We run test halls in which equipment drawers stand in racks on both sides of a fenced aisle, and people still carry them. We want to sell a six-axis industrial arm on an 8 m floor rail, with a tray, that moves the drawers between compartments.

1. Rail travel at least 5.5 m, at 1.5 m/s or more.
2. Payload 210 kg including the tray, centred up to 250 mm ahead of the tool face and 150 mm off its axis. Reach 2,700 mm from the arm's vertical axis to the wrist centre.
3. Drawers are 700 wide, 620 deep and 205 mm high, and weigh 60 kg. Each stands on two rack fingers, 300 mm apart and up to 60 mm wide, which reach 450 mm under it from its inner end. There is 60 mm free below the drawer, and 50 mm beside and behind it.
4. Rack faces are 2.2 m either side of the rail's centre line. Drawer undersides are 0.9 to 2.2 m above the floor.
5. Tool face to ISO 9409-1-125-6-M10.
6. The tool face returns to a taught place within 1 mm.
7. Track and its cables fit a strip 1.6 m wide on an existing concrete floor that is not quite level. Installed mass at most 5 t.
8. The load must hold when power fails. A runaway carriage must be caught at either end.
9. Dry hall, 10 to 35 °C, two shifts a day. The aisle door has a safety switch. Supply is 400 V three-phase.
10. 60 a year. Works cost at most €130,000 without the controller; tooling at most €80,000 in all.
11. The maker is a special-machinery builder with machining, gear cutting, grinding, sheet metal, welding, printing and electronics assembly. Its suppliers offer moulding, forging, extrusion, all common castings, thermoforming, heat treatment and coating.

The designer's answer:

**What the load does to each axis**

The main load case is the arm stretched level with 210 kg (2,060 N), 250 mm ahead of the tool face. I set the shoulder 350 mm out from the vertical axis, with a 1,150 mm link, a 1,200 mm forearm offset by 41 mm, and 215 mm from wrist centre to tool face. Reach is 350 + 1,150 + √(1,200² + 41²) = 2,701 mm.

| Axis | Static need, kN m | Rated / peak, kN m |
|---|---|---|
| A1, column | none from gravity | 4 / 11 |
| A2, shoulder | 2.06 × 2.815 = 5.8, plus about 4.7 for the arm itself (estimate) = 10.5 | 6.3 / 17 |
| A3, elbow | 2.06 × 1.665 = 3.4, plus 0.7 for a 60 kg wrist = 4.1 | 4.7 / 10 |
| A4, A5 | 2.06 × √(0.465² + 0.15²) = 1.0 | 1.3 / 3 |
| A6 | 2.06 × 0.15 = 0.3 | 0.75 / 1.9 |

The six arm reducers are bought cycloidal units with their main bearings built in. A2 is the one axis that its motor cannot hold alone.

**Choices that shape the machine**

| Question | Chosen | Rejected, and why |
|---|---|---|
| Carry the carriage | Four size 45 blocks on profile rails | Plain wheels: they lift off |
| Drive it | Module 4 rack and pinion | Belt over 8 m: it stretches, so the carriage sways on stopping |
| Relieve A2 | Gas-charged hydraulic cylinder | Coil spring: 56 kg |
| Place the wrist motors | Behind the elbow | In the wrist: uses up A3's margin |
| Beams | Hollow section | Solid bar: 1.9 t more, over the 5 t limit |

**Keeping the carriage down**

The stretched arm tips the carriage with 10.5 kN m + 590 kg × 9.81 × 0.35 m = 12.5 kN m. The blocks are 890 mm apart across the rail and 920 mm along it. With the arm diagonal, one corner gains 9.8 kN and the opposite one loses as much. Moving weight gives only 5.2 kN a corner, so one block is pulled up by 4.6 kN.

A 28 N m motor on a 10:1 gearbox turns a 26-tooth pinion. The 11 kN peak needs 11 × 52 = 572 N m of the gearbox's 600. At 1.7 m/s the motor runs at 3,120 rpm. It lies inside a riser on the carriage, under a top plate that clears it. A booster frame on the riser brings the shoulder to 1,475 mm, near the middle of the shelf heights.

A runaway brings ½ × 2,100 kg × 1.7² = 3.0 kJ, plus 11 kN × 0.08 m = 0.9 kJ from the drive. Two 3 kJ buffers stand at each end.

**Taking weight off the shoulder**

The cylinder pulls on a pin 216 mm from the shoulder axis. Its ring area is π/4 × (70² − 40²) = 2,592 mm². Gas and oil are charged for 75 bar with the link upright. With the link lowered to −5° the oil is at 121.5 bar, so the pull is 31.5 kN on a 200 mm lever: 6.3 kN m. The motor is left with 4.2 of its 6.3. Folded back over the column, with the link at −60° and full load, cylinder and load pull the same way: 3.8 + 2.2, less about 0.7 for the arm itself (estimate) = 5.3 kN m. A charge of 100 bar would leave the motor only 2.1 kN m when stretched, but folded back it would ask 5.1 + 2.2 − 0.7 = 6.6 kN m, 5% too much. With the link at −103° the cylinder has no lever. The forearm stretched level to the rear then needs 2.06 × 1.92 = 4.0, plus about 1.9 for the arm itself (estimate) = 5.9 kN m at any charge, so the arm's parts must be weighed to confirm it.

A spring for the same pull and stroke stores 11.2 kJ. At τ²/(4Gρ) = 0.2 kJ/kg for 700 MPa it weighs about 56 kg. The whole cylinder with its two accumulators weighs about 32 kg.

**Three motors behind the elbow**

The wrist motors weigh 12 kg each. Moved to the wrist, they would add 36 × 9.81 × 1.61 m = 0.57 kN m to A3 and leave it no margin. Behind the elbow they help to balance the forearm.

Two concentric tubes and a 17 mm bar carry the drives forward. Over 1.19 m between its end bearings the bar would whirl at (π/2)(d/4)√(E/ρ)/L² = 24 Hz, about 1,500 rpm, and it must run at 5,300. Two needle bushes cut the spans to about 400 mm and lift the limit to roughly 13,000 rpm, as long as the tube round it stays stiff.

Toothed belts join the A4 and A5 motors to their tubes at 1:1. A pair of gears across the 132.5 mm between motor and tube would run at 37 m/s and want ground teeth and oil; the belts run dry.

The aluminium forearm grows more than its steel tubes: 960 mm × 11×10⁻⁶ × 40 K = 0.4 mm. The A4 wheel therefore stands 1 mm off its neighbouring bearing.

**More than one turn at A1**

A1 turns ±185°, which a fixed stop cannot allow. A dog under the column drags a loose ring, whose lug meets one of two buffers.

**Materials and processes at 60 a year**

The tooling limit settles the large shapes: sand castings from simple patterns, and vacuum-formed covers. Permanent moulds and injection tools for pieces this size would not pay back.

| Family | Material | Process | What it asks of the shape |
|---|---|---|---|
| Base, column, link arm | Ductile iron | Sand cast, seats machined | Draft, core openings |
| Forearm, wrist fork, tilt housing | A356 | Sand cast, machined | Steel bushes at some bearings |
| Rail, carriage, booster | S235 | Sawn or cut, welded, then machined | Stock to grind off |
| Spur gears | 16MnCr5 | Hobbed, hardened, teeth unground | Straight teeth |
| Belt wheels | C45 | Turned, grooves drilled | Round grooves |
| Shafts, pins | 42CrMo4 | Turned or sawn, most ground | Plain diameters |
| Plates, small covers | 6061-T6 | Laser or plasma cut, or milled | Flat blanks |
| Hose housing, motor guard | ABS | Vacuum formed | Draft, open rim |

The castings from the elbow outward are aluminium, because their mass loads the arm most there; those below it are cheaper iron.

**Cables along the aisle**

An energy chain runs in a low trough beside the left beam. A shelf on the carriage carries the start of its upper run, which leaves 3,300 mm free at the far end. The chain is ordered for 4 m. Arm cables rise through A1's hollow reducer. The hose housing slides 140 mm inboard, because outboard it meets the link from about −40° at A3. It is shifted and clamped by hand; until then the controller must keep A3 above −40°.

**The tray**

The steel tray has two 70 mm slots, open at the front, so it can sink past the rack fingers. Acetal locators hold the drawer 10 mm above its floor. Their lips stand 22 mm higher and carry 8 mm of washer and screw head, so the tray needs about 50 mm below the drawer to withdraw.

**Assembly and service**

Rail modules are welded, levelled on jack screws and anchored; dowels align the guides from module to module. Carriage, riser and booster follow, then base with column, then link arm with balancer. Forearm and wrist are built on the bench. Motor belts are laid on their wheels before the rear plate; the outer motors then slide outward to tension them. The cheek belts lie behind screwed covers. A felt wheel oils the rack, and the balancer's eyes have grease nipples.

**Check against the brief**

| Need | Verdict |
|---|---|
| 1 Rail | Met: 6.4 m travel, 1.7 m/s |
| 2 Payload, reach | Met with the arm forward, by static sums on estimated arm masses; A3 is tightest there, 4.1 of 4.7 kN m. Met by the same sums when folded back with the link at −60°: A2 needs 5.3 of 6.3. As the link goes further back this grows to about 5.9, to be confirmed by weighing the arm's parts. The reducers' tilting moments are for their supplier to confirm. Tray and drawer, about 117 kg centred 0.3 m ahead, need only 0.6 kN m at A5. Fast moves at full load to be tested. Reach 2,701 mm |
| 3 Drawer and fingers | Met: 5 mm a side at the fingers; the tray takes about 50 of 60 mm below the drawer, 30 of 50 beside it and 40 of 50 behind it |
| 4 Racks | Met at top and bottom shelves, for drawers flush with the rack face: pushed in, the wrist is up to 1.76 m from the shoulder, of 2.35; drawn back until the tray's corner can swing at 2.08 m, of 2.2, A3 bends up to about 132° of 155° |
| 5 Tool face | Met: six M10 and a 10 mm pin hole on a 125 mm circle, 80 mm bore |
| 6 Return within 1 mm | To be tested; rack and pinion alone have 0.4 mm of play |
| 7 Strip, floor, mass | Width and mass met: 1,360 mm, 4.0 to 4.3 t (estimate). Levelling not shown: the jack screws lift 5 mm as drawn, so the floor must be measured and longer ones fitted if it falls more |
| 8 Power loss, runaway | Every motor has a brake, holding to be tested; A2's needs 5.9 kN m / 256 = 23 N m, which its supplier must confirm; buffers take 3.9 of 6 kJ |
| 9 Hall, duty, supply | 400 V drives; the door switch, wired to the cabinet, cuts drives and brake supply. From 10 to 35 °C the balancer's pull varies about 4% either way, so A2 needs up to 4.5 of 6.3 kN m stretched forward. Guide and reducer life to be worked out, wear over two shifts to be tested |
| 10 Cost | Not costed; sand patterns, formed covers, unground teeth and bought reducers serve it, but works cost and tooling must be priced before release |

Weak spots still open:
- The chain's free span depends on the supplier confirming 4 m.
- A4 and A6 have no mechanical stops; the controller must limit them to ±350°.
- The axes are zeroed by measuring the tool flange, as no notch faces the zeroing cartridges; the notches must be added.
- The drawer can shift 1 mm fore and aft in its locators, and 9 mm sideways before a cheek stops it. The locators need side lips, and slopes to guide in a drawer that stands more than 1 mm out of place.

design.py (build123d, millimetres) builds the pieces and their assembly, and ends with product, the parts list, where each made piece names the folder of its shop programs. Its other words: bodies: what moves as one, the first standing still; joins: how the copies of a body hold; joints: a tree, each at 0 in the pose drawn; stops: copies that meet at the end of a range; loops: pins that close a linkage; couples: gears, screws, belts and cables; followers: pushed along until they touch; order: each copy with the way it comes from, and how far; show: about six seconds of the product at work; stands: false if it is held, hung or bolted down; mounted: what a wall, door or bench holds; pushed: stays until it is moved on; bends: pressed aside as the other moves; yearly: how many are made in a year; spec: the ratings, loads, sizes and flows of such a product; drives: what moves each axis; tools: tool points with their payload; harnesses: wires and cables with their ends, holds and runs, cut to length. Part 1 of 5:

FILE: design.py
"""Six-axis arm, 210 kg at 2700 mm, on an 8 m rack-driven floor rail, with a tray for cabinets."""
import math
from bisect import bisect
from collections import namedtuple
from functools import cache
from itertools import accumulate

from build123d import *


def polar(r, angle, at=(0, 0)):
    return at[0] + r * math.cos(math.radians(angle)), at[1] + r * math.sin(math.radians(angle))


def ring(d, count, at=(0, 0), start=None):
    """A bolt circle; it straddles the x axis unless a start angle is given."""
    return [polar(d / 2, (180 / count if start is None else start) + 360 * k / count, at) for k in range(count)]


def corners(u, v, at=(0, 0)):
    return [(at[0] + a, at[1] + b) for a, b in ((u, v), (-u, v), (-u, -v), (u, -v))]


def spaced(pitch, count):
    return [(k - (count - 1) / 2) * pitch for k in range(count)]


def moved(points, at):
    return [(x + at[0], y + at[1]) for x, y in points]


def sleeve(outside, inside, a, b):
    return [(inside, a), (outside, a), (outside, b), (inside, b)]


def over_tips(teeth):
    """The outside diameter of a wheel for a 5M belt."""
    return teeth * BELT_PITCH / math.pi - 1.14


# ---------------------------------------------------------------- axes and pose
BASE_Z, SHOULDER, LINK_LENGTH, FOREARM_LENGTH, ELBOW_OFFSET, FLANGE_X = 800, (350, 675), 1150, 1200, 41, 215
A1, A2, A3, TRAY_YAW = -4, -12, 60, 36
RANGES = {"rail": (-6000, 400), "A1": (-185, 185), "A2": (-140, -5), "A3": (-120, 155), "A4": (-350, 350), "A5": (-125, 125), "A6": (-350, 350)}

# ---------------------------------------------------------------- shop standards
LEAD, DRAFT, BEND, BACKLASH = 0.5, 1.5, 1.5, 0.05
TIGHT, FIT, RUN, SPIGOT_PLAY, KEY_PLAY, SQUEEZE, WASHER_T = 0.02, 0.04, 0.1, 0.16, 0.2, 1.4, 1.6
CLEAR = {3: 3.4, 4: 4.5, 5: 5.5, 6: 6.6, 8: 9, 10: 11, 12: 13.5, 16: 17.5, 20: 22, 24: 26}
PITCH = {3: 0.5, 4: 0.7, 5: 0.8, 6: 1, 8: 1.25, 10: 1.5, 12: 1.75, 16: 2, 20: 2.5, 24: 3}
KEYS = {17: (5, 5, 3), 20: (6, 6, 3.5), 24: (8, 7, 4), 30: (6, 4, 2.5), 32: (10, 8, 5), 45: (6, 4, 2.5), 50: (14, 9, 5.5)}  # shaft: width, height, depth; DIN 6885, but the two thin tubes take the low 6 mm key
KEY_LENGTH = 18
BELT_PITCH, BELT_GROOVE = 5, 3.3  # 5M belts and their wheels
# All spur teeth are hobbed and hardened, but not ground
# Screws are grade 10.9; they, the studs and the set screws go in with threadlocker. Fixed faces round oil or grease take flange sealant.
# Cut edges that no program chamfers, such as those along a cast skin, are deburred by hand before coating.

# ---------------------------------------------------------------- bought drives
Motor = namedtuple("Motor", "square length flange circle screw spigot shaft stub")
MAIN_MOTOR = Motor(190, 290, 16, 215, 12, 180, 32, 58)
ELBOW_MOTOR = Motor(155, 262, 14, 165, 10, 130, 32, 58)
WRIST_MOTOR = Motor(126, 260, 12, 130, 8, 110, 24, 50)
MOTOR_SPIGOT, SOCKET_UP, SOCKET_OUT, INPUT_END, INPUT_GRIP = 3, 20, 26, MAIN_MOTOR.stub + 1, 23
Bolts = namedtuple("Bolts", "circle count size")
# A reducer's z = 0 is the seat of its flange; rear, flange, front and face are measured from there.
Reducer = namedtuple("Reducer", "outside body rear flange front face bolts carrier out_bolts bore")
A1_REDUCER = Reducer(510, 440, 55, 40, 125, 145, Bolts(475, 16, 16), 360, Bolts(300, 12, 16), 130)
A2_REDUCER = Reducer(400, 330, 15, 35, 105, 117, Bolts(366, 16, 16), 280, Bolts(235, 16, 16), 45)
A3_REDUCER = Reducer(330, 270, 8, 28, 84, 95, Bolts(300, 16, 12), 226, Bolts(186, 12, 16), 28)
A4_REDUCER = Reducer(196, 160, 8, 22, 72, 80, Bolts(178, 12, 8), 134, Bolts(108, 12, 10), 60)
A5_REDUCER = Reducer(196, 160, 8, 22, 46, 51, Bolts(178, 12, 8), 130, Bolts(96, 14, 10), 26)
A6_REDUCER = Reducer(170, 134, 8, 22, 50, 58, Bolts(152, 8, 8), 112, Bolts(98, 12, 8), 30)
# A2 and A3 run in oil, filled through the plugs in the link's hubs. A1 and the wrist are packed with grease; the belts run dry.
A1_WHEEL_ROOM, PILOT, OIL_PLUG, PLUG_LENGTH = (404, -10), 5, 16, 12
RATIOS = {"rail": 10, "A1": 75, "A2": 256, "A3": 256, "A4": 181, "A5": 185, "A6": 145}
BEARINGS = {"6003": (17, 35, 10), "6004": (20, 42, 12), "6006": (30, 55, 13), "61906": (30, 47, 9), "61909": (45, 68, 12), "61817": (85, 110, 13)}

# ---------------------------------------------------------------- rail: x across, y along, z above the floor
MODULE, MODULES, RAIL_END = 2000, 4, 1200
STATIONS = spaced(660, 3)
TIE_Y = spaced(470, 5)  # the outer ties lie under the tread plate's ends
PAD, SOLE, ANCHOR_X, FOOT_PITCH = (90, 160, 6), (1160, 160, 20), 545, 80
BEAM, BEAM_X, TIE = (160, 120, 8), 420, (100, 90, 6)  # walls
BAR_X, BAR_T = (328, 508), 24
BEAM_Z = PAD[2] + SOLE[2]
BED_Z = BEAM_Z + BEAM[1] + BAR_T
GUIDE_X, GUIDE, GUIDE_SINK = 445, (45, 38), 17  # size 45 profile rail
GUIDE_HOLES = spaced(210, 10)  # every second hole of the rail
BLOCK, BLOCK_HOLES, BLOCK_Y = (86, 140, 70), corners(30, 30), 460
RACK_X, RACK, RACK_MODULE = -319, 40, 4  # pitch line, square bar
RACK_Y, RACK_PITCH = RAIL_END - MODULES * MODULE / 2, math.pi * RACK_MODULE
RACK_HOLES = [(-23, y) for y in spaced(250, 8 * MODULES)]
TREAD, TREAD_RIB, TREAD_PITCH = (650, 1996, 5), (46, 8, 1.5), (70, 110)
TREAD_HOLES = [(x, y) for x in (-300, 300) for y in TIE_Y]
TREAD_RIBS = [(x, y + 27.5 * (-1) ** k) for k, x in enumerate(spaced(TREAD_PITCH[0], 8)) for y in spaced(TREAD_PITCH[1], 17)]
SHEET, SHEET_LENGTH, SHEET_HOLES = 2, 998, (-320, 320)
COVER = [(BAR_X[1] + SHEET, 147), (BAR_X[1] + SHEET, 274), (400, 274)]
COVER_SCREW_Z = BED_Z - 12
TROUGH_X, TROUGH_Z = -675, BEAM_Z  # its arms are welded under the beam
TROUGH = [(-90, 130), (-90, 0), (90, 0), (90, 130)]
TROUGH_ARM, TROUGH_HOLES = (350, 30, 20), [(x, y) for x, y in zip((-76, 76), SHEET_HOLES)]
END_PLATE, END_HOLES = (1020, 30, 350, 25), [(s * x, BED_Z - BAR_T / 2) for s in (-1, 1) for x in (370, 480)]
JOINT_DOWELS = [(x, BED_Z - BAR_T / 2) for x in (405, 450)]  # they keep the guides in line from module to module
BUFFER, BUFFERS = (80, 250), [(-300, 305), (300, 305)]

# ---------------------------------------------------------------- carriage, riser and booster
SHOE_Z = BED_Z + BLOCK[2]
SHOE, SHOE_STEP, SHOE_SINK = ((-130, 50), 130, 43.5), (-55, 25), 13
SHOE_HOLES = [(-92, y) for y in (-45, 45)]
CARRIAGE, CARRIAGE_Z = (1020, 1100, 39.5), SHOE_Z + SHOE[2]
CARRIAGE_HOLES = [(s * (GUIDE_X + x), t * BLOCK_Y + y) for s in (-1, 1) for t in (-1, 1) for x, y in SHOE_HOLES]
DECK_Z = CARRIAGE_Z + CARRIAGE[2]
RISER, RISER_Z, RISER_TOP, RISER_WALL, RISER_WINDOW = 920, 580, 24.5, 15, (750, 680)
RISER_H = RISER_Z - RISER_TOP - DECK_Z
GUSSET, WEB, RISER_PORT = (175, 105), 290, (110, 80)
DRIVE, PINION_TEETH, GEARBOX = (RACK_X + 13 * RACK_MODULE, -200), 26, (170, 130, 115, 125)  # flange, spigot, height and reach of the motor seat
GEARBOX_HOLES = corners(70, 70)
# Pinion and oiler run open under the carriage; the door switch of the aisle guards them, as it does the arm.
RAIL_PINION = [(50, 0), ((PINION_TEETH + 2) * RACK_MODULE, 0), ((PINION_TEETH + 2) * RACK_MODULE, RACK), (80, RACK), (80, 60), (50, 60)]
PINION_WASHER = sleeve(68, CLEAR[16], 0, 8)
OILER, OILER_TEETH, OILER_HOLES = (RACK_X + 9 * RACK_MODULE, DRIVE[1] + 12 * RACK_PITCH), 18, [(0, -28), (0, 28)]
BOOSTER, BOOSTER_T, BOOSTER_BOX, BOOSTER_WINDOW = 860, 29.5, 620, 520
BOOSTER_H = BASE_Z - RISER_Z - 2 * BOOSTER_T
BOOSTER_HOLES = corners(405, 110) + corners(110, 405)

# ---------------------------------------------------------------- base: x forward, y to the robot's left, z above the base face
FOOT, FOOT_T, FOOT_WAIST = 830, 32, (360, 170, 240)  # 830 x 830 with eight M24 and two pins
FOOT_HOLES, FOOT_PINS = corners(375, 290) + corners(290, 375), [(350, 350), (-350, -350)]
FOOT_DIAMOND = (19.92, 30, 3)  # the second pin is a diamond pin: diameter and height of its head, width of the lands
BASE_TOP, BASE_DECK, BASE_ROOF = 150, 120, 130
TUNNEL_X, TUNNEL, TUNNEL_BORE, TUNNEL_Z = -415, (250, 140), (170, 80), 70
TUNNEL_HOLES = corners(103, 40, (0, TUNNEL_Z))
POST, POST_D, POST_TOP = (20, 372), 48, 268
SKIRT_R, SKIRT_Z, SKIRT_ARC, SKIRT_SCREW_Z, SKIRT_SCREWS = 332, (142, 284), 179, 152, (-70, 0, 70)
BASE_BODY = [(0, 0), (700, 0), (696, 50), (2 * SKIRT_R + 2, 100), (2 * SKIRT_R - 1, 163), (624, 163), (622, BASE_TOP), (250, BASE_TOP), (246, 140), (0, 140)]
BASE_ROOM = [(0, -40), (636, -40), (640, -3), (630, 116), (590, BASE_ROOF), (380, BASE_ROOF), (350, BASE_DECK), (156, BASE_DECK), (148, 180), (0, 180)]
A1_MODULE, A1_TEETH, A1_FACE, A1_MOTOR_ANGLE = 3, (70, 24), 28, 170
A1_MOTOR = polar(A1_MODULE * sum(A1_TEETH) / 2, A1_MOTOR_ANGLE)
CENTRE_GEAR, CENTRE_GEAR_HOLES = [(112, 0), (216, 0), (216, A1_FACE), (176, A1_FACE), (176, 14), (112, 14)], ring(140, 6)
A1_PINION, A1_PINION_WAY = [(32, 0), (78, 0), (78, 37), (50, 37), (50, 54), (32, 54)], 82
MOTOR_WASHER = sleeve(44, CLEAR[8], 0, 3)
A1_PLATE, A1_PLATE_HOLES, A1_FILLER = (436, 20), ring(421, 6, start=A1_MOTOR_ANGLE + 30), (0, 140)
A1_PLATE_SPIGOT = (A1_WHEEL_ROOM[0] - SPIGOT_PLAY, 384, 5)  # it centres pinion and cable tube on the reducer
A1_MOTOR_HOLES, CABLE_TUBE_D = ring(ELBOW_MOTOR.circle, 4, A1_MOTOR, A1_MOTOR_ANGLE + 45), 100
CABLE_TUBE = [(93, -210), (97, -210), (CABLE_TUBE_D - FIT, -206), (CABLE_TUBE_D - FIT, 0), (120, 0), (120, 8), (96, 8), (88, 0), (88, -204)]
CABLE_TUBE_HOLES, A1_SEAL, A1_SEAL_SEAT = ring(110, 3, start=0), (CABLE_TUBE_D, 140, 12), 24  # the seal closes the gear room round the cable tube
# A1 makes more than a turn: a dog on the column drags a loose ring by its lug against one of two buffers
DOG, DOG_T, DOG_BOLTS = [(65, 0), (65, 40), (31, 40), (31, 56), (15, 82), (15, 97)], 25, (7, 8)  # half its outline, from the reducer's flange down
DOG_HOLES = [ring(A1_REDUCER.bolts.circle, A1_REDUCER.bolts.count)[k] for k in DOG_BOLTS]
TRAILING_RING, TRAILING_LUG, A1_STOP_R, A1_OVERRUN = (430, A1_REDUCER.carrier + 1, 12), (300, 14), 283, 1  # lug: reach, and degrees to the dog's middle
RING_TRAVEL = RANGES["A1"][1] + A1_OVERRUN - 180 + TRAILING_LUG[1]

# ---------------------------------------------------------------- column; rows are (z, x0, x1, y0, y1, fullness)
COLUMN_Z, COLUMN_FLANGE, COLUMN_FACE, COLUMN_WALL = 290, (680, 14), -110, -75
COLUMN_PLANE = Plane((0, 0, 0), (0, 0, 1), (0, 1, 0))
COLUMN_ROWS = [(296, -268, 268, -268, 268, 2), (376, -266, 322, -246, 268, 2.1), (450, -250, 428, -135, 262, (2.3, 2.5)), (540, -195, 538, -102, 250, (2.6, 4)),
               (675, -60, 586, -100, 222, (3, 5)), (780, 65, 562, -100, 182, (3.2, 5)), (850, 178, 510, -99, 148, (3.5, 5)), (895, 258, 436, -92, 124, (4, 5)), (912, 320, 378, -50, 80, 3), (914, 343, 357, -8, 14, 2)]
COLUMN_ROOM = [(334, -244, 254, -244, 246, 2), (380, -250, 306, -212, 254, 2.1), (450, -235, 405, -114, 248, (2.3, 2.5)), (540, -178, 519, -87, 236, (2.6, 4)),
               (675, -40, 572, -86, 208, (3, 5)), (780, 87, 546, -86, 167, (3.2, 5)), (850, 205, 489, -84, 133, (3.5, 5)), (892, 300, 398, -70, 100, 4)]
SHOULDER_DRUM, MOUTH = 424, (324, (345, 695))
WELL, WELL_Z = [(-280, -80), (48, -80), (52, 0), (46, 165), (-225, 165), (-272, 90), (-284, 0)], 400  # the A1 motor stands in it
WELL_FILLET = 25  # the tail's root runs into the rear wall here
HOSE_PORT, HOSE_PORT_D, HOSE_PORT_FACE = (170, 405), (48, 92), -250
TAIL_Y, TAIL_FACE, PIVOT = -106, -150, (-440, 630)
TAIL, TAIL_T = [(-515, 704), (-515, 588), (-170, 343), (110, 400), (134, 560), (134, 802), (-130, 704)], 56  # it carries the balancer
A1_SEAT_D = A1_REDUCER.outside + 10
A2_PLATE, A2_PLATE_HOLES = (A2_REDUCER.body - SPIGOT_PLAY, 29.5), ring(300, 8)
STOP_D, STOP_PIN, STOP_LUG, STOP_THREAD = 50, 40, 64, 20  # buffer, steel pin, cast lug, and the thread of the first two
A1_STOP_ANGLE = RING_TRAVEL + TRAILING_LUG[1] + math.degrees(math.asin((STOP_D / 2 - DOG[-1][0]) / A1_STOP_R))
A1_STOPS = [polar(A1_STOP_R, s * A1_STOP_ANGLE) for s in (-1, 1)]
A2_STOP_R, A2_STOP_ANGLE, A2_STOP_FACE = 250, -100, -135
A2_STOPS = [polar(A2_STOP_R, A2_STOP_ANGLE - end + over, SHOULDER) for end, over in zip(RANGES["A2"], (11, -11))]

# ---------------------------------------------------------------- link arm: x from shoulder to elbow; rows are (x, y0, y1, z0, z1, fullness)
LINK_FACES, LINK_BACK, LINK_FLOORS = (-222, -200), -400, (-255, -230)
LINK_HUBS, LINK_POCKETS, LINK_RELIEFS = (378, 314), (336, 274), (190, 140)
LINK_ROWS = [(-212, -330, -290, -10, 10, 2), (-205, -380, -240, -56, 56, 3), (-170, -391, -230, -128, 128, 4.5), (-100, -392, -229, -188, 188, 5), (0, -392, -229, -212, 212, 5),
             (130, -392, -231, -192, 192, 4.5), (380, -392, -240, -146, 146, 4), (720, -390, -245, -127, 127, 4), (960, -391, -232, -146, 146, 4), (1070, -392, -210, -170, 170, 4.5),
             (1150, -392, -207, -176, 176, 5), (1235, -392, -207, -155, 155, 5), (1292, -390, -209, -105, 105, 4.5), (1320, -376, -224, -48, 48, 3), (1326, -320, -280, -9, 9, 2)]
LINK_ROOM = [(60, -378, -262, -120, 120, 4), (200, -380, -248, -163, 163, 4.3), (380, -380, -252, -134, 134, 4), (720, -378, -257, -115, 115, 4), (960, -379, -245, -133, 133, 4), (1100, -378, -238, -100, 100, 4)]
HUB_X = (0, LINK_LENGTH)
HUB_PLUGS = [ring(90, 2, (x, 0), 90) for x in HUB_X]
HUB_COVER_HOLES, HUB_COVER_T = [ring((hub + pocket) / 2, 6) for hub, pocket in zip(LINK_HUBS, LINK_POCKETS)], 6
CRANK, A3_STOP_R = (35, 213), 205
LINK_STOPS = [polar(A2_STOP_R, A2_STOP_ANGLE), (LINK_LENGTH - A3_STOP_R, 0)]
STOP_SEAT = (30, 6)
STOP_SLEEVE = [(CLEAR[STOP_THREAD], -5), (STOP_SEAT[0] - FIT, -5), (STOP_SEAT[0] - FIT, 0), (STOP_LUG - 2, 0), (STOP_LUG - 2, 14), (STOP_PIN, 42), (STOP_PIN, 80), (31, 80), (31, 60), (CLEAR[STOP_THREAD], 60)]

# ---------------------------------------------------------------- balancer: z from the pivot toward the crank pin
# Oil on the rod's side, 75 bar with the link upright. The 271 mm stroke raises it to 121.5 bar (147 in a fast move, 38 kN), which carries 6.3 kN m of A2's 10.5.
OIL_BAR, BALANCER_Y, EYE_W, PIN_D, BUSH_D = 147, -196, 40, 40, 44
BARREL, BARREL_Z, MANIFOLD, ROD_D, ROD_LENGTH = (90, 70), (80, 400), (268, 104, 50), 40, 393
BARREL_LEAD, VENT, ROD_FLATS, STUD_IN = 1.7, (4, 94), (36, 14), 20
REAR_EYE_D, ROD_EYE_D, ROD_EYE_NECK = 110, 76, 58
BOTTOM = [(0, 60), (BARREL[0], 60), (BARREL[0], BARREL_Z[0]), (BARREL[1] - 0.2, BARREL_Z[0]), (BARREL[1] - 0.2, 84), (0, 84)]
PISTON_SEAL, ROD_SEAL, GLAND_GROOVE, GLAND_CORD = (59, 14, 20), (50, 7), (67.4, -12, -7.7), 3
ROD_GROOVE, WIPER = (ROD_SEAL[0], -13, -5), (ROD_D, 50, 5)  # the rod seal is folded into its closed groove
NIPPLE_ANGLE, GREASE_WAY = 60, 4  # from the eye's neck, on the bush's unloaded side
GLAND_BORE, GLAND_HOLES, GALLERY, PISTON_LENGTH = 72, ring(88, 12), (10, 22), 38
PISTON = sleeve(BARREL[1] - RUN, 0, 0, PISTON_LENGTH)
GLAND = [(ROD_D + RUN, -16), (GLAND_BORE - RUN, -16), (GLAND_BORE - RUN, 0), (102, 0), (102, 16), (WIPER[1], 16), (WIPER[1], 16 - WIPER[2]), (ROD_D + RUN, 16 - WIPER[2])]
ACCUMULATOR, ACCUMULATOR_X = (112, 190), 104
GAUGE_X, MANIFOLD_END = 74, 44
PIVOT_SEAT, CRANK_SEAT = (50, TAIL_Y + TAIL_T / 2 - TAIL_FACE), 50
PIVOT_PIN = [(0, 2 - PIVOT_SEAT[1]), (PIVOT_SEAT[0] - FIT, 2 - PIVOT_SEAT[1]), (PIVOT_SEAT[0] - FIT, 0), (64, 0), (64, 25.5), (PIN_D - FIT, 25.5), (PIN_D - FIT, 66.5), (0, 66.5)]
CRANK_PIN = [(CLEAR[16], -CRANK_SEAT), (PIN_D - FIT, -CRANK_SEAT), (PIN_D - FIT, 46.5), (56, 46.5), (56, 54), (26, 54), (26, 36), (CLEAR[16], 36)]

# ---------------------------------------------------------------- forearm: x along A4 from the elbow; rows are (x, z0, z1, y0, y1, fullness)
ELBOW, ARM_REAR, ARM_NOSE, ARM_FACE, ARM_MOTOR_FACE = (0, ELBOW_OFFSET), -260, 700, -110, 94
ARM_PLANE = Plane((0, 0, 0), (1, 0, 0), (0, -1, 0))
ARM_ROWS = [(-270, -230, 230, -96, 96, 4.5), (-170, -226, 228, -92, 92, 4.5), (0, -198, 224, -88, 88, 4), (200, -166, 184, -98, 98, 3.2), (420, -132, 134, -110, 110, 2.4), (620, -118, 118, -118, 118, 2.05), (710, -118, 118, -118, 118, 2.05)]
ARM_ROOM = [(-155, -206, 208, -78, 78, 4.3), (0, -184, 204, -76, 76, 4), (200, -153, 166, -85, 85, 3.2), (420, -120, 122, -98, 98, 2.4), (600, -105, 105, -104, 104, 2.05), (665, -88, 88, -88, 88, 2)]
ELBOW_DRUM, NOSE_BORE, NOSE_BOLTS, MOTOR_PAD = 334, (190, 176), Bolts(214, 12, 10), 204
WRIST_TEETH, WRIST_FACE, MOTOR_BELT_W, MOTOR_PITCH = 60, 20, 15, 132.5  # A4 and A5 are driven by 565-5M belts
MOTOR_SEAT, PINION_WAY = (WRIST_MOTOR.spigot + 3, WRIST_MOTOR.spigot), 100  # each outer motor slides along its seat to take its belt and tension it
BELT_CASE, BULKHEAD = (410, 146), (-174, -155)
REAR_PLATE, REAR_HOLES = (190, 456, 20), corners(83, 66) + corners(70, 186)
REAR_DOWELS, DOWEL_IN = [(84, -30), (-84, 30)], 12  # a round pin and a diamond pin centre the A6 motor on its shaft
DIAMOND_PIN = (7.96, 18, 1.8)  # diameter and height of its head, width of the lands
DIAMOND_COLLAR, COLLAR_RECESS = (12, 2), (13, 2.2)  # diameter and height: the collar is caught between forearm and plate
A3_STOPS = [polar(A3_STOP_R, 180 + end + over, ELBOW) for end, over in zip(RANGES["A3"], (-13, 13))]
WHEEL_D, WHEEL_FLANGE, TRACK_D = 102, 1.5, over_tips(WRIST_TEETH)  # the wheels' flanges guide the belts; the pinions have none
TRACK = (WHEEL_FLANGE, WRIST_FACE - WHEEL_FLANGE)
A5_WHEEL_X, A4_WHEEL_X, SET_SCREW_Z = -258, -214, 29
A4_WHEEL = [(47 - TIGHT, 0), (WHEEL_D, 0), (WHEEL_D, WRIST_FACE), (68, WRIST_FACE), (68, 38), (52, 38), (52, 39), (45, 39), (45, 9), (47 - TIGHT, 9)]  # its nose stands off the bearing, as the warm forearm grows
A5_WHEEL = [(35 - TIGHT, 0), (WHEEL_D, 0), (WHEEL_D, WRIST_FACE), (54, WRIST_FACE), (54, 42), (35, 42), (35, 44), (30, 44), (30, 10), (35 - TIGHT, 10)]
WRIST_PINION, PINION_SET_SCREWS = [(24, 0), (TRACK_D, 0), (TRACK_D, WRIST_FACE), (46, WRIST_FACE), (46, 81), (24, 81)], (24, 72)  # turned round for A4, its hub stands on the motor shaft's shoulder
ARM_PLUGS = [(A5_WHEEL_X + SET_SCREW_Z, 0), (A4_WHEEL_X + SET_SCREW_Z, 0)]
MOTOR_SPACER, SHAFT_WAY, COUPLING_LENGTH, COUPLING_SET_SCREW = 60, 46, 77, 60
COUPLING = [(24, 0), (40, 0), (40, 75), (21, 75), (21, COUPLING_LENGTH), (17, COUPLING_LENGTH), (17, 47), (24, 47)]  # both keyways cut right through its nose
# Long shafts: outside, bore, rear end, front end, middles of their keys.
A4_SHAFT, A5_SHAFT, A6_SHAFT = (45, 37, -204, 822, (-189, 808)), (30, 23, -247, 931, (-232, 920)), (17, 0, -287, 976, (-275, 956))
A4_STEADIES, A5_STEADIES, STEADY_LENGTH = (324,), (534, 134), 12  # needle bushes in the tubes keep the inner shafts from whirling at 5400 rpm
A2_INPUT_SEAL, A3_INPUT_SEAL, A5_INPUT_SEAL, A3_SOCKET = (45, 62, 8), (28, 47, 7), (25, 35, 7), 45

# ---------------------------------------------------------------- wrist: x from the wrist centre, y along A5
INPUT_LENGTH, A4_ZERO_Z, A6_ZERO, A4_HUB = 100, 60, (122, 0), (-22, -15)
INPUT_HOUSING = [(150, -8), (NOSE_BORE[0] - SPIGOT_PLAY, -8), (NOSE_BORE[0] - SPIGOT_PLAY, 0), (236, 0), (236, INPUT_LENGTH), (160, INPUT_LENGTH), (160, 90), (150, 90)]
FORK_REAR = ARM_NOSE + INPUT_LENGTH + A4_REDUCER.face - FOREARM_LENGTH
CROSS_X, CHEEK_R, CHEEK_WAIST, CHEEK_RIM = -205, 74, 260, 14
CHEEK_PAD, CHEEK_IN, CHEEK_FLOOR, CHEEK_OUT = 96, 100, 112, 140
NECK_ROWS = [(-326, -72, 72, -72, 72, 2.05), (-300, -73, 73, -71, 71, 2.05), (-270, -82, 82, -62, 62, 2.3), (-235, -92, 92, -55, 55, 2.8), (-205, -90, 90, -52, 52, 2.8)]
CROSS_TUBE = [(0, -104), (142, -104), (128, -80), (120, -45), (120, 45), (128, 80), (142, 104), (0, 104)]
CARTRIDGE_D, CORED, CARTRIDGE_HOLES, CARTRIDGE_BEARINGS = 85, 79, ring(100, 4), (56, 104)
CROSS_SEAT, OUTER_SEAT_Z = BEARINGS["6004"][1] - TIGHT, CARTRIDGE_BEARINGS[1] - 0.2  # the outer bearing stands clear of its shoulder
BEARING_SPACER = sleeve(25, 20 + RUN, CARTRIDGE_BEARINGS[0] + BEARINGS["6004"][2], CARTRIDGE_BEARINGS[1])  # the end screw clamps both inner rings through it
CARTRIDGE = [(CROSS_SEAT, 56), (CARTRIDGE_D - 0.02, 56), (CARTRIDGE_D - 0.02, CHEEK_FLOOR), (114, CHEEK_FLOOR), (114, 117), (CROSS_SEAT, 117), (CROSS_SEAT, OUTER_SEAT_Z), (36, OUTER_SEAT_Z), (36, 68), (CROSS_SEAT, 68)]
MITRE_MODULE, MITRE_TEETH, MITRE_BACK, MITRE_LONG = 2.5, (20, 32), 52, 86
PULLEY_Z, PULLEY_TEETH, BELT_W = (116, 144), 34, 20
JOURNAL = 20.01  # k5
CROSS_SHAFT = [(0, 21), (17 - 0.02, 21), (17 - 0.02, MITRE_BACK), (26, MITRE_BACK), (26, 56), (JOURNAL, 56), (JOURNAL, 143.5), (0, 143.5)]
CROSS_KEYS = (39, 130)
IDLER, IDLER_AT = (32, 6, 33), (CROSS_X / 2, 14.5)  # roller, eccentricity, height
TRUNNION_D, SHRINK = 84, 0.09  # steel in aluminium keeps half of this grip at 70 C
NECK_BUSH = [(48, -4), (CARTRIDGE_D + SHRINK, -4), (CARTRIDGE_D + SHRINK, 29), (55 - TIGHT, 29), (55 - TIGHT, 16), (48, 16)]
TRUNNION = [CARTRIDGE[0], (TRUNNION_D + SHRINK, 56), (TRUNNION_D + SHRINK, 96), (85 + TIGHT, 98), (85 + TIGHT, CHEEK_FLOOR), (92, CHEEK_FLOOR), (92, 117), *CARTRIDGE[5:]]
CENTRING_D = 50
CENTRING_RING = [(30, 108), (30, 103), (CROSS_SEAT, 103), (CROSS_SEAT, 91), (CENTRING_D + 0.06, 91), (CENTRING_D + 0.06, CHEEK_FLOOR), (58, CHEEK_FLOOR), (58, 115), (35, 115), (35, 108)]
SLEEVE_D, SLEEVE_Z = A5_INPUT_SEAL[0], (CENTRING_RING[2][1], PULLEY_Z[0])  # the seal's track, and the shoulder of the A5 input's pulley
SEAL_SLEEVE = [(20, SLEEVE_Z[0]), (SLEEVE_D, SLEEVE_Z[0]), (SLEEVE_D, SLEEVE_Z[1] - 2), (SLEEVE_D - 1, SLEEVE_Z[1]), (20, SLEEVE_Z[1])]
A5_HEAD_ROOM = (A5_REDUCER.out_bolts.circle + 20, A5_REDUCER.out_bolts.circle - 20, CHEEK_FLOOR - 3, CHEEK_FLOOR)  # the screws' heads lie below the belt
WRIST_BUFFER, A5_STOP_R, A5_STOP_ANGLE = (30, 25), 56, RANGES["A5"][1] + 1 - 90  # the tilt housing's nose meets them on the cross tube
WRIST_COVER, WRIST_COVER_EDGE = (18, 14), 2
WRIST_COVER_HOLES = [polar(CHEEK_R - CHEEK_RIM / 2, turn + a, (x, 0)) for x, turn in ((0, 0), (CROSS_X, 180)) for a in (-100, -35, 35, 100)]
TILT_Y, TILT_D, TILT_NOSE, TILT_BEARING_X = (-94, 45), 200, 135, 78
TILT_SHOULDER, CIRCLIP = 49, (58, 5, 2, 8)  # DIN 472 55 x 2 as fitted: diameter, width, thickness, gap
CIRCLIP_X = TILT_BEARING_X + BEARINGS["6006"][2]
CIRCLIP_GROOVE = (CIRCLIP[0], CIRCLIP_X - RUN, CIRCLIP_X - RUN + 2.15)
TILT_CONE = [(0, 0), (176, 0), (150, 90), (150, 105), (170, 110), (170, TILT_NOSE), (0, TILT_NOSE)]
TILT_ROOM = [(0, -150), (CORED, -150), (CORED, -66), (140, -62), (140, 70), (0, 70)]
# Tool face to ISO 9409-1-125-6-M10.
TOOL_BORE, TOOL_COUNTERBORE = 80, 14
TOOL_FLANGE = [(0, -22), (112, -22), (112, -26), (160, -26), (160, 0), (TOOL_BORE, 0), (TOOL_BORE, -8), (0, -8)]
TOOL_HOLES, TOOL_DOWEL = ring(125, 6), polar(62.5, 0)

# ---------------------------------------------------------------- cable ways
CLAMP, CLAMP_PITCH, CLAMP_SPACER, THICK_HOSE, THIN_HOSE, TOOL_CABLE = (82, 30, 56), 64, 38, 38, 33, 7
CLAMP_HOLES, CLAMP_UP, HOLDER = ring(CLAMP_PITCH, 2, start=0), CLAMP[2] / 2, (80, 6, 52, 30)
CHAIN, CHAIN_WALL, CHAIN_BAR_IN, CHAIN_PITCH = (125, 108), 1.5, 8, 91
CHAIN_FIXED_Y, CHAIN_MOVING_Y, CHAIN_BEND_Y, CHAIN_HOLES = -2980, -215, 720, CLAMP_HOLES
CHAIN_SHELF_Y = 420  # the arm runs on under the upper run and carries it to here, a link short of the bend at the far stop
CHAIN_ARM, CHAIN_ARM_T = [(-755, -530), (-468, -530), (-468, CHAIN_SHELF_Y), (-755, CHAIN_SHELF_Y)], 8
CHAIN_ARM_HOLES = [(-490, y) for y in (-490, -250, -130, 130, 380)]
DECK_CLAMPS = [((-200, -370), 90), ((270, 200), 0)]
DECK_CLAMP_HOLES = [p for at, turn in DECK_CLAMPS for p in ring(CLAMP_PITCH, 2, at, turn)]
BASE_CLAMP, MAST_CLAMP_Z, MAST_T = (-240, 0), 235, 6
MAST, MAST_W = [(CLAMP_UP + CLAMP_SPACER, MAST_CLAMP_Z + 20), (CLAMP_UP + CLAMP_SPACER, 0), (130, 0)], 90
MAST_HOLES = [(108, y) for y in (-28, 28)]
LINK_WINDOW, LINK_CLAMP, LINK_CLAMP_FACE = (390, 190, 64), (560, 0), -236
LINK_ZEROS = [((0, -335), -215), ((LINK_LENGTH + 105, -280), -158)]
REAR_CLAMPS = [((-160, 90), -90), ((-45, 250), 0)]
BOX_LENGTH, BOX_WALL, BOX_LID = 140, 4, 6  # connector box
BOX_HOLES = [(y, z - TUNNEL_Z) for y, z in TUNNEL_HOLES]
BOX_HOLE_D = 10  # as extruded: ISO 273 coarse for M8
BOARD, BOARD_AT, BOARD_UP = (100, 110, 1.6), (42, 0), 10
BOARD_HOLES = corners(45, 50)
MOTOR_SOCKET, MOTOR_SOCKET_AT, MOTOR_SOCKET_HOLES = (34, 84), (-33, 0), corners(16, 51.5)  # size 16B: holes 103 x 32
EARTH_AT, EARTH_COLLAR = (30, 30), 5
ROUND_SOCKETS, ROUND_SOCKET_HOLES = [(-78, -25), (-78, 25)], ring(34, 2)

# ---------------------------------------------------------------- hose housing and motor guard, on the forearm
ARM_PADS = [((-252, -10), (-72, 80), (180, 234)), ((270, 330), (-72, 30), (105, 172)), ((590, 690), (-30, 30), (108, 124))]
PAD_Z = [zs[1] for _, _, zs in ARM_PADS]
HOUSING_AT, HOUSING_TILT, HOUSING_SKEW, HOUSING_SLIDE = (-127, -195, 434), 12, 6.5, 140
HOUSING_R, HOUSING_ARCH, HOUSING_LEGS, HOUSING_H, HOUSING_RIM, SHELL = 146, (209, 78), (278, 630), 52, 11, 3
HOUSING_HOLES = [polar(HOUSING_R + 5.5, a) for a in (135, 225)] + [(x, -HOUSING_R - 5.5) for x in (40, 255)] + [(x, HOUSING_R + 5.5) for x in (40, 330, 605)] + [(x, HOUSING_ARCH[1] - 5.5) for x in (330, 605)]
HOUSING_PLATE_T, HOUSING_CLAMPS = 10, [((650, 112), 90), ((585, -245), 90)]
HOUSING_HORN = [(230, -92), (230, -132), (300, -132), (565, -262), (565, -290), (605, -290), (605, -200), (565, -200), (565, -218), (308, -92)]
SLIDE_BAR, SLIDE_BARS, SLIDE_DROP, SLIDE_ENDS, SLIDE_BLOCK = 25, (60, 150), 24, (-25, 155), (140, 46, 20)
SLIDE_SCREWS = [(x, y) for x in (92, 118) for y in SLIDE_ENDS]
POST_T, POST_FOOT, POST_SCREWS = 20, (-165, -15, 30), (-150, -120)
GUARD_AT, GUARD_SKEW, GUARD_UP, GUARD_TILT = (20, 24, PAD_Z[0]), -12, 16, 11
GUARD_RIM = [(-742, -268), (-742, -50), (-704, 14), (-590, 54), (-467, 88), (-304, 110), (-140, 108), (-14, 84), (-14, 40), (-92, -12), (-240, -70), (-366, -115), (-510, -156), (-587, -223), (-650, -260)], 22
# Rows of the motor guard: x, y0, y1, height.
GUARD_ROWS = [(-728, -220, -76, 12), (-716, -252, -42, 44), (-684, -252, -10, 62), (-636, -240, 18, 70), (-580, -200, 42, 74), (-520, -148, 62, 76), (-370, -104, 90, 72), (-240, -58, 98, 62),
              (-110, 10, 92, 40), (-30, 48, 72, 12)]
GUARD_DIMPLE, GUARD_SCREWS, GUARD_SEAT = (-492, 0), [(-696, 0), (-98, 0)], 40
STAY_T, STAY_FOOT, STAY_SCREWS = 20, 30, (-150, -210)
FEED_CLAMP, NOSE_CLAMP, NOSE_PLATE_T = (300, -24), (960, 60), 10
NOSE_SCREWS = [(x, 0) for x in (612, 668)]
NOSE_PLATE, NOSE_SPACER = [(590, -24), (760, -24), (915, -60), (1005, -60), (1005, 82), (915, 82), (760, 24), (590, 24)], 55
TOOL_SOCKET = (960, -30)
ARM_PAD_HOLES = [(10, PAD_Z[0], [(x, HOUSING_AT[1] + SLIDE_ENDS[1] - (SLIDE_BLOCK[2] + POST_T) / 2) for x in POST_SCREWS]),
                 (8, PAD_Z[0], [polar(x, GUARD_SKEW, GUARD_AT) for x in STAY_SCREWS]), (6, PAD_Z[1], ring(CLAMP_PITCH, 2, FEED_CLAMP)), (8, PAD_Z[2], NOSE_SCREWS)]

# ---------------------------------------------------------------- tray: x from the tool face, z up
TRAY, TRAY_Z, TRAY_T, TRAY_BACK, TRAY_CHEEK = (720, 760), (-80, 150), 8, (730, 15), (590, 15, 6)
TRAY_SLOTS, TRAY_SLOT = (-150, 150), (140, 70)  # the rack's locators pass through them
TRAY_DECK = TRAY_Z[0] + TRAY_T
TRAY_PAD, TRAY_PAD_HOLES = (80, 60, 10, 32), [(10, y) for y in (-18, 18)]
LOAD, LOAD_X, LOAD_WINDOW = (620, 700, 205), 60, (95, 72)
TRAY_PADS = [((x, y), turn) for x, turn in ((LOAD_X, 180), (LOAD_X + LOAD[0], 0)) for y in (-305, 305)]


# ---------------------------------------------------------------- features
# Points across an axis are (y, z) for X, (x, z) for Y and (x, y) for Z. Turned profiles are lists of (diameter, z).
PLANES = {"X": Plane.YZ, "Y": Plane.XZ, "Z": Plane.XY}
UNIT = {"X": Vector(1, 0, 0), "Y": Vector(0, 1, 0), "Z": Vector(0, 0, 1)}
CUT = Mode.SUBTRACT


def spot(axis, level, at=(0, 0)):
    return PLANES[axis].from_local_coords(at) + UNIT[axis] * level


def seat(axis, level, at=(0, 0), way=1, turn=0):
    """A place whose z runs along the axis, or against it."""
    return Location(Plane(spot(axis, level, at), UNIT["Z" if axis == "X" else "X"], UNIT[axis] * way)) * Rot(0, 0, turn)


def boss(d, a, b, axis="Z", at=((0, 0),), mode=Mode.ADD):
    with Locations(*[seat(axis, (a + b) / 2, p) for p in at]):
        return Cylinder(d / 2, abs(b - a), mode=mode)


def holes(d, a, b, axis="Z", at=((0, 0),)):
    boss(d, a, b, axis, at, CUT)


def block(xs, ys, zs, mode=Mode.ADD):
    with Locations(tuple(sum(span) / 2 for span in (xs, ys, zs))):
        return Box(*(abs(b - a) for a, b in (xs, ys, zs)), mode=mode)


def outline(points, r=0):
    with BuildSketch() as sketch:
        with BuildLine():
            Polyline(*points, close=True)
        make_face()
        if r:
            fillet(sketch.vertices(), r)
    return sketch.sketch


def pad(sketch, a, b, axis="Z", mode=Mode.ADD):
    return extrude(Pos(UNIT[axis] * min(a, b)) * (PLANES[axis] * sketch), abs(b - a), dir=UNIT[axis], mode=mode)


def chamfered(profile, size=LEAD):
    """The profile as (radius, z), anticlockwise, with its square outside corners chamfered."""
    points = [Vector(d / 2, z) for d, z in profile]
    if sum(a.cross(b).Z for a, b in zip(points, points[1:] + points[:1])) < 0:
        points.reverse()
    out = []
    for before, p, after in zip(points[-1:] + points, points, points[1:] + points[:1]):
        u, v = p - before, after - p
        square = size and p.X > 0 and u.cross(v).Z > 0 and abs(u.dot(v)) < 1e-6 and min(u.length, v.length) > 2.5 * size
        out += [p - u.normalized() * size, p + v.normalized() * size] if square else [p]
    return [(p.X, p.Y) for p in out]


def turned(profile, place=Location(), size=LEAD, mode=Mode.ADD):
    half = Face(Wire.make_polygon([(r, 0, z) for r, z in chamfered(profile, size)]))
    return revolve(half.moved(place), Axis.Z.located(place), mode=mode)


def bore(d, mouth, floor, axis="Z", at=(0, 0)):
    """A seat with a lead-in at its mouth."""
    depth = abs(mouth - floor)
    turned([(0, 0), (d + 2 * LEAD, 0), (d, -LEAD), (d, -depth), (0, -depth)], seat(axis, mouth, at, 1 if mouth > floor else -1, 7), 0, CUT)


def countersink(d, shank, length):
    return [(0, 0), (2.24 * d, 0), (shank, shank / 2 - 1.12 * d), (shank, -length), (0, -length)]


def keyway(d, a, b):
    width, high, sunk = KEYS[d]
    block((0, d / 2 - sunk + high + KEY_PLAY), (-width / 2, width / 2), (a, b), CUT)


def key_shape(d, z, length, mode):
    width, high, sunk = KEYS[d]
    pad(Pos(0, z) * slot(length, width, 90), d / 2 - sunk, d / 2 - sunk + high, "X", mode)


def slot(length, width, turn=0):
    with BuildSketch() as sketch:
        SlotOverall(length, width, rotation=turn)
    return sketch.sketch


def tooth_gap(module, teeth):
    """One gap of a 20 degree involute wheel, centred on +x."""
    pitch, pressure = module * teeth / 2, math.radians(20)
    base, root, tip = pitch * math.cos(pressure), pitch - 1.25 * module, pitch + 1.1 * module

    def flank(r, side):
        roll = math.acos(min(1, base / r))
        half = (math.pi * module / 2 + BACKLASH * module) / (2 * pitch) + math.tan(roll) - roll - math.tan(pressure) + pressure
        return polar(r, side * math.degrees(half))

    foot = max(base, root)
    with BuildSketch() as gap:
        with BuildLine():
            for side in (1, -1):
                ThreePointArc(flank(foot, side), flank((foot + tip) / 2, side), flank(tip, side))
                if module > 3:  # the root as the hob's rounded tip leaves it
                    RadiusArc((root, side * 0.15 * module), flank(foot, side), side * 0.5 * module)
                elif foot > root:
                    Line(flank(root, side), flank(foot, side))
            Line(*[(root, side * 0.15 * module) if module > 3 else flank(root, side) for side in (1, -1)])
            Polyline(flank(tip, 1), (tip + module, 0), flank(tip, -1))
        make_face()
    return gap.face()


def cut_teeth(module, teeth, a, b):
    gap = tooth_gap(module, teeth)
    extrude([Pos(0, 0, a) * Rot(0, 0, 360 * (k + 0.5) / teeth) * gap for k in range(teeth)], b - a, dir=(0, 0, 1), mode=CUT)


def groove_places(teeth):
    return ring(over_tips(teeth) - 1.1, teeth, start=0)


def section(x, y0, y1, z0, z1, n, mid, slope):
    """A casting's outline across x: y0 to y1 wide at the parting mid, z0 to z1 high; n = 2 is an ellipse, 6 nearly square."""
    y, half, edges = (y0 + y1) / 2, (y1 - y0) / 2, []
    for high, power in zip((z1 - mid, z0 - mid), n):
        lean = min(slope * abs(high), 0.6 * half)
        turns = [k * math.pi / 400 for k in range(401)]
        rise = [abs(math.sin(t)) ** (2 / power) if 0 < k < 400 else 0 for k, t in enumerate(turns)]
        fine = [Vector(x, y + (half - lean * r) * math.copysign(abs(math.cos(t)) ** (2 / power), math.cos(t)), mid + high * r) for t, r in zip(turns, rise)]
        run = [0, *accumulate((b - a).length for a, b in zip(fine, fine[1:]))]
        spots = [(bisect(run, s := run[-1] * k / 12) - 1, s) for k in range(1, 12)]
        points = [fine[0], *(fine[i] + (fine[i + 1] - fine[i]) * ((s - run[i]) / (run[i + 1] - run[i])) for i, s in spots), fine[-1]]
        ways = [Vector(0, -lean, way * high).normalized() * (run[-1] / 12) for way in (1, -1)]
        edges.append(Edge.make_spline(points, ways, parameters=list(range(13)), scale=False))
    return Wire(edges)


def even(rows, count):
    """Rows at even steps, on curves that pass through the given ones and never overshoot them."""
    flat = [(*r[:5], *(r[5] if isinstance(r[5], tuple) else (r[5], r[5]))) for r in rows]
    steps = [math.hypot(b[0] - a[0], max(abs(v - u) for u, v in zip(a[1:5], b[1:5]))) for a, b in zip(flat, flat[1:])]
    rates = [[(v - u) / h for u, v in zip(a, b)] for a, b, h in zip(flat, flat[1:], steps)]
    slopes = [rates[0], *([2 * p * q / (p + q) if p * q > 0 else 0 for p, q in zip(a, b)] for a, b in zip(rates, rates[1:])), rates[-1]]
    out = []
    for i in range(count):
        s, k = i * sum(steps) / (count - 1), 0
        while k < len(steps) - 1 and s > steps[k]:
            s, k = s - steps[k], k + 1
        t, h = s / steps[k], steps[k]
        r = [(1 + 2 * t) * (1 - t) ** 2 * a + t * (1 - t) ** 2 * h * p + t * t * (3 - 2 * t) * b + t * t * (t - 1) * h * q for a, b, p, q in zip(flat[k], flat[k + 1], slopes[k], slopes[k + 1])]
        out.append((*r[:5], (r[5], r[6])))
    return out


def lofted(rows, at=Plane.XY, mid=0, count=18, draft=DRAFT):
    """A smooth solid through rows (x, y0, y1, z0, z1, n), with draft from the parting."""
    rows = even(rows, count)
    near = [(rows[max(k - 1, 0)], rows[min(k + 1, count - 1)]) for k in range(count)]
    steep = [min(math.hypot(1, max(abs(b[1] - a[1]), abs(b[2] - a[2])) / (b[0] - a[0])), 4) for a, b in near]
    return Solid.make_loft([at * section(*r, mid, math.tan(math.radians(draft)) * s) for r, s in zip(rows, steep)])


def drum(d, end, axis, at=(0, 0)):
    """A round boss that stands on the parting and has the diameter d at its end."""
    return turned([(0, 0), (d + 2 * abs(end) * math.tan(math.radians(DRAFT)), 0), (d, abs(end)), (0, abs(end))], seat(axis, 0, at, 1 if end > 0 else -1, 11), 0)


def folded(points, thickness):
    """The section of a bent sheet whose outside runs anticlockwise through the points; inside radii are BEND x thickness."""
    points = [Vector(p) for p in points]
    normals = [Vector(0, 0, 1).cross(b - a).normalized() for a, b in zip(points, points[1:])]
    inner = [p + (m + n) * (thickness / (1 + m.dot(n))) for p, m, n in zip(points, normals[:1] + normals, normals + normals[-1:])]
    with BuildSketch() as sketch:
        add(outline(points + inner[::-1]))
        for bends, radius in ((inner[1:-1], BEND * thickness), (points[1:-1], (BEND + 1) * thickness)):
            fillet([v for v in sketch.vertices() if any((Vector(v) - p).length < 1e-4 for p in bends)], radius)
    return sketch.sketch


# ---------------------------------------------------------------- standard parts and bought units
def hexagon(flats):
    return outline(ring(flats / math.cos(math.pi / 6), 6))


SOCKET = {3: 2.5, 4: 3, 5: 4, 6: 5, 8: 6, 10: 8, 12: 10, 16: 14, 20: 17}
HEAD = {3: 5.5, 4: 7, 5: 8.5, 6: 10, 8: 13, 10: 16, 12: 18, 16: 24, 20: 30, 24: 36}


def make_cap_screw(d, length):
    with BuildPart() as screw:
        turned([(0, -length), (d, -length), (d, 0), (HEAD[d], 0), (HEAD[d], d), (0, d)], size=0)
        pad(hexagon(SOCKET[d]), 0.45 * d, d, mode=CUT)
    return screw.part


def make_sunk_screw(d, length):
    with BuildPart() as screw:
        turned(countersink(d, d, length), size=0)
        pad(hexagon(SOCKET[d] - 1), -0.4 * d, 0, mode=CUT)
    return screw.part

def make_hex_bolt(d, length):
    with BuildPart() as bolt:
        boss(d, -length, 0)
        pad(hexagon(HEAD[d]), 0, 0.625 * d)
    return bolt.part


def make_nut(d, high):
    with BuildPart() as nut:
        pad(hexagon(HEAD[d]), 0, high)
        holes(d, 0, high)
    return nut.part


def make_earth_stud():
    with BuildPart() as stud:
        boss(6, -8, 16)
        for z in (0, EARTH_COLLAR + 2):
            pad(hexagon(10), z, z + EARTH_COLLAR)
    return stud.part


def make_set_screw(d, length):
    with BuildPart() as screw:
        boss(d, -length, 0)
        pad(hexagon(d / 2), -d / 2, 0, mode=CUT)
    return screw.part


def make_stud(d, length):
    with BuildPart() as stud:
        boss(d, -length, 0)
    return stud.part


def make_ring(inside, outside, width):
    """A bush, washer, spacer or dowel."""
    with BuildPart() as part:
        turned(sleeve(outside, inside, 0, width), size=0)
    return part.part


def diamond_pin(d, high, land, shank, deep):
    """Its lands lie on y."""
    with BuildPart() as pin:
        turned(sleeve(d, 0, 0, high))
        pad(outline([(s * x, s * y) for s in (1, -1) for x, y in ((land / 2, -d / 2), (0.4 * d, 0), (land / 2, d / 2))]), 0, high, mode=Mode.INTERSECT)
        turned([(0, -deep), (shank - 2 * LEAD, -deep), (shank + TIGHT, LEAD - deep), (shank + TIGHT, 0), (0, 0)], size=0)
    return pin.part


def make_diamond_pin():
    with BuildPart() as pin:
        add(diamond_pin(*DIAMOND_PIN, 8, DOWEL_IN))
        boss(DIAMOND_COLLAR[0], 0, DIAMOND_COLLAR[1])
    return pin.part


def make_lip_seal(d, outside, width):
    """Its open side, toward the oil, is up."""
    lip = min(d + 6, outside - 5.5)
    with BuildPart() as seal:
        turned([(d + 3, 0), (outside, 0), (outside, width), (outside - 4, width), (outside - 4, 2), (lip, 2), (lip, width - 0.5), (d + 3, width - 0.5), (d, width - 2)], size=0)
    return seal.part


def make_rod_wiper():
    d, outside, width = WIPER
    with BuildPart() as wiper:
        turned([(d + 2, 0), (outside, 0), (outside, width), (d + 4, width), (d + 1, width + 3), (d, width + 3), (d, width + 2), (d + 2, width - 1)], size=0)
    return wiper.part


def make_eye_bush():
    with BuildPart() as bush:
        add(make_ring(PIN_D, BUSH_D + 2 * TIGHT, EYE_W))
        with Locations(Pos(0, 0, EYE_W / 2) * nipple_seat(BUSH_D)):
            Cylinder(GREASE_WAY / 2, 10, mode=CUT)
    return bush.part


def make_grease_nipple():
    with BuildPart() as nipple:
        turned([(0, -5.5), (6, -5.5), (6, 3), (4.5, 4), (4.5, 6), (6.5, 7.5), (5, 10), (0, 10)], size=0)
        pad(hexagon(7), 0, 3)
    return nipple.part


def make_bore_circlip():
    d, wide, t, gap = CIRCLIP
    with BuildPart() as clip:
        turned(sleeve(d, d - 2 * wide, 0, t), size=0)
        block((0, d), (-gap / 2, gap / 2), (0, t), CUT)
        holes(2.5, 0, t, at=[polar((d - wide) / 2, a) for a in (-15, 15)])
    return clip.part


def make_bearing_ring(name, outer):
    d, outside, width = BEARINGS[name]
    race, rim, play = d + 0.32 * (outside - d) + RUN * outer, (d, outside)[outer], RUN * outer
    a, b = width / 3 - play, 2 * width / 3 + play
    with BuildPart() as part:
        turned([(rim, 0), (race, 0), (race, a), (race + 4, a), (race + 4, b), (race, b), (race, width), (rim, width)], size=0)
    return part.part


def make_key(shaft):
    with BuildPart() as key:
        pad(slot(KEY_LENGTH, KEYS[shaft][0], 90), 0, KEYS[shaft][1], "X")
    return key.part


def make_oil_plug():
    with BuildPart() as plug:
        turned([(0, -PLUG_LENGTH), (OIL_PLUG, -PLUG_LENGTH), (OIL_PLUG, 0), (0, 0)])
        pad(hexagon(8), -6, 0, mode=CUT)
    return plug.part


def make_port_fitting(length):
    with BuildPart() as fitting:
        turned(sleeve(OIL_PLUG, 0, -PLUG_LENGTH, length))
        pad(hexagon(22), 0, 7)
    return fitting.part


def make_o_ring(inside, cord):
    with BuildPart() as seal:
        Torus((inside + cord) / 2, cord / 2)
    return seal.part


def make_zero_cartridge():
    with BuildPart() as cartridge:
        turned([(0, -10), (10, -10), (10, 0), (18, 0), (18, 8), (26, 8), (26, 18), (0, 18)])
        block((-1, 1), (-13, 13), (16, 18), CUT)
    return cartridge.part


def make_rail_buffer():
    d, length = BUFFER
    with BuildPart() as buffer:
        turned([(0, -24), (20, -24), (20, 0), (d, 0), (d, 140), (36, 140), (36, length - 30), (d - 10, length - 30), (d - 16, length), (0, length)])
    return buffer.part


def make_stop_buffer():
    with BuildPart() as buffer:
        turned([(0, -24), (STOP_THREAD, -24), (STOP_THREAD, 0), (STOP_D, 0), (STOP_D, 34), (STOP_D - 8, 38), (0, 38)])
    return buffer.part


def make_wrist_buffer():
    d, high = WRIST_BUFFER
    with BuildPart() as buffer:
        turned([(0, -12), (8, -12), (8, 0), (d, 0), (d, high), (0, high)])
    return buffer.part


def sockets(motor):
    """Feet of the power and resolver sockets."""
    return [Vector(motor.square / 2 + SOCKET_UP, y, z - motor.length) for y, z in ((-18, 80), (18, 42))]


def make_motor_case(motor):
    half, hole = motor.square / 2, motor.circle / math.sqrt(8)
    notch = hole - HEAD[motor.screw] / 2 - 3
    fluted = [Vector(p).rotate(Axis.Z, 90 * k) for k in range(4) for p in ((half, notch - 8), (notch + 4, notch - 4), (notch - 4, notch + 4), (notch - 8, half))]
    with BuildPart() as case:
        pad(outline(corners(half, half), 0.16 * half), -motor.flange, 0)
        pad(outline(fluted, 3), 24 - motor.length, -motor.flange)
        for z in (-0.18 * motor.length, -0.56 * motor.length):  # joints of the end shields
            pad(outline(corners(half + 1, half + 1)) - outline(corners(half - 2, half - 2)), z, z + 3, mode=CUT)
        turned([(0, -motor.length), (1.1 * half, -motor.length), (1.4 * half, 24 - motor.length), (0, 24 - motor.length)])  # resolver cap
        turned(sleeve(motor.spigot - SPIGOT_PLAY, 0, 0, MOTOR_SPIGOT))
        for foot in sockets(motor):
            block((half - 1, foot.X + 14), (foot.Y - 14, foot.Y + 14), (foot.Z - 14, foot.Z + 14))
            boss(23, foot.Z, foot.Z + SOCKET_OUT, at=[(foot.X, foot.Y)])
        holes(CLEAR[motor.screw], -motor.flange, 0, at=ring(motor.circle, 4))
        turned(rotor_profile(motor, RUN), size=0, mode=CUT)
    return case.part


def rotor_profile(motor, play=0):
    """Shaft, magnet stack and brake disc."""
    d, stack, end = motor.shaft + play, 0.55 * motor.square + 10 * play, -motor.length
    return [(0, motor.stub), (d, motor.stub), (d, 5), (d + 8, 5), (d + 8, play - 35), (stack, play - 35), (stack, end + 110 - play), (d, end + 110 - play),
            (d, end + 80 + play), (stack, end + 80 + play), (stack, end + 70 - play), (d, end + 70 - play), (d, end + 20 - play), (0, end + 20 - play)]


def make_motor_rotor(motor):
    with BuildPart() as rotor:
        turned(rotor_profile(motor), size=0)
        key_shape(motor.shaft, motor.stub - 20, 32, Mode.ADD)
        holes(8, motor.stub - 22, motor.stub)
    return rotor.part


def bolt_ring(bolts, at=(0, 0)):
    return ring(bolts.circle, bolts.count, at)


def carrier_profile(r, play=0):
    """The output carrier, with the shoulder that its main bearings run on."""
    rear = (-2 if r is A1_REDUCER else -r.rear) + (not play)
    d, race = r.carrier - SPIGOT_PLAY + 2 * play, (r.carrier + r.body) / 2 + play
    return [(0, rear), (d, rear), (d, 12 - play), (race, 12 - play), (race, r.front - 12 + play), (d, r.front - 12 + play), (d, r.face), (0, r.face)]


def make_reducer_case(r):
    with BuildPart() as case:
        turned([(0, -r.rear), (r.body - SPIGOT_PLAY, -r.rear), (r.body - SPIGOT_PLAY, 0), (r.outside, 0), (r.outside, r.flange), (r.body, r.flange), (r.body, r.front), (0, r.front)], size=1)
        turned(carrier_profile(r, RUN), size=0, mode=CUT)
        holes(CLEAR[r.bolts.size], 0, r.flange, at=bolt_ring(r.bolts))
        if r is A1_REDUCER:
            holes(A1_WHEEL_ROOM[0], -r.rear, A1_WHEEL_ROOM[1] + RUN)
            holes(r.bore + RUN, -r.rear, 0)
            holes(A1_PINION_WAY, -r.rear, 0, at=[(A1_MOTOR[0], -A1_MOTOR[1])])
            holes(8, -r.rear, 20 - r.rear, at=[(x, -y) for x, y in A1_PLATE_HOLES])
        if r is A2_REDUCER:
            holes(8, -r.rear, 20 - r.rear, at=A2_PLATE_HOLES)
        if r is A5_REDUCER:
            turned(sleeve(r.carrier + 6, r.bore + RUN, -r.rear - 3, -r.rear), size=0)
    return case.part


def make_reducer_carrier(r):
    with BuildPart() as carrier:
        turned(carrier_profile(r))
        holes(r.bore + RUN, -r.rear, r.face - (12 if r is A6_REDUCER else 0))
        if r is A4_REDUCER:
            holes(CLEAR[10], -r.rear, r.face, at=bolt_ring(r.out_bolts))
            holes(18, -r.rear, 2, at=bolt_ring(r.out_bolts))
            bore(CARTRIDGE_D + SPIGOT_PLAY, r.face, r.face - 4)
        else:
            holes(r.out_bolts.size, r.face - 2.2 * r.out_bolts.size, r.face, at=bolt_ring(r.out_bolts))
        if r is A1_REDUCER:
            bore(A1_SEAL[1], r.face, r.face - A1_SEAL_SEAT)
        if r is A5_REDUCER:
            bore(CENTRING_D + RUN, r.face, r.face - 6)
    return carrier.part


def make_a1_input():
    with BuildPart() as hub:
        turned([(104, -38), (112 - FIT, -38), (112 - FIT, -24), (160, -24), (160, A1_WHEEL_ROOM[1]), (A1_REDUCER.bore, A1_WHEEL_ROOM[1]), (A1_REDUCER.bore, 110), (104, 110)])
        holes(8, -24, A1_WHEEL_ROOM[1], at=CENTRE_GEAR_HOLES)
    return hub.part
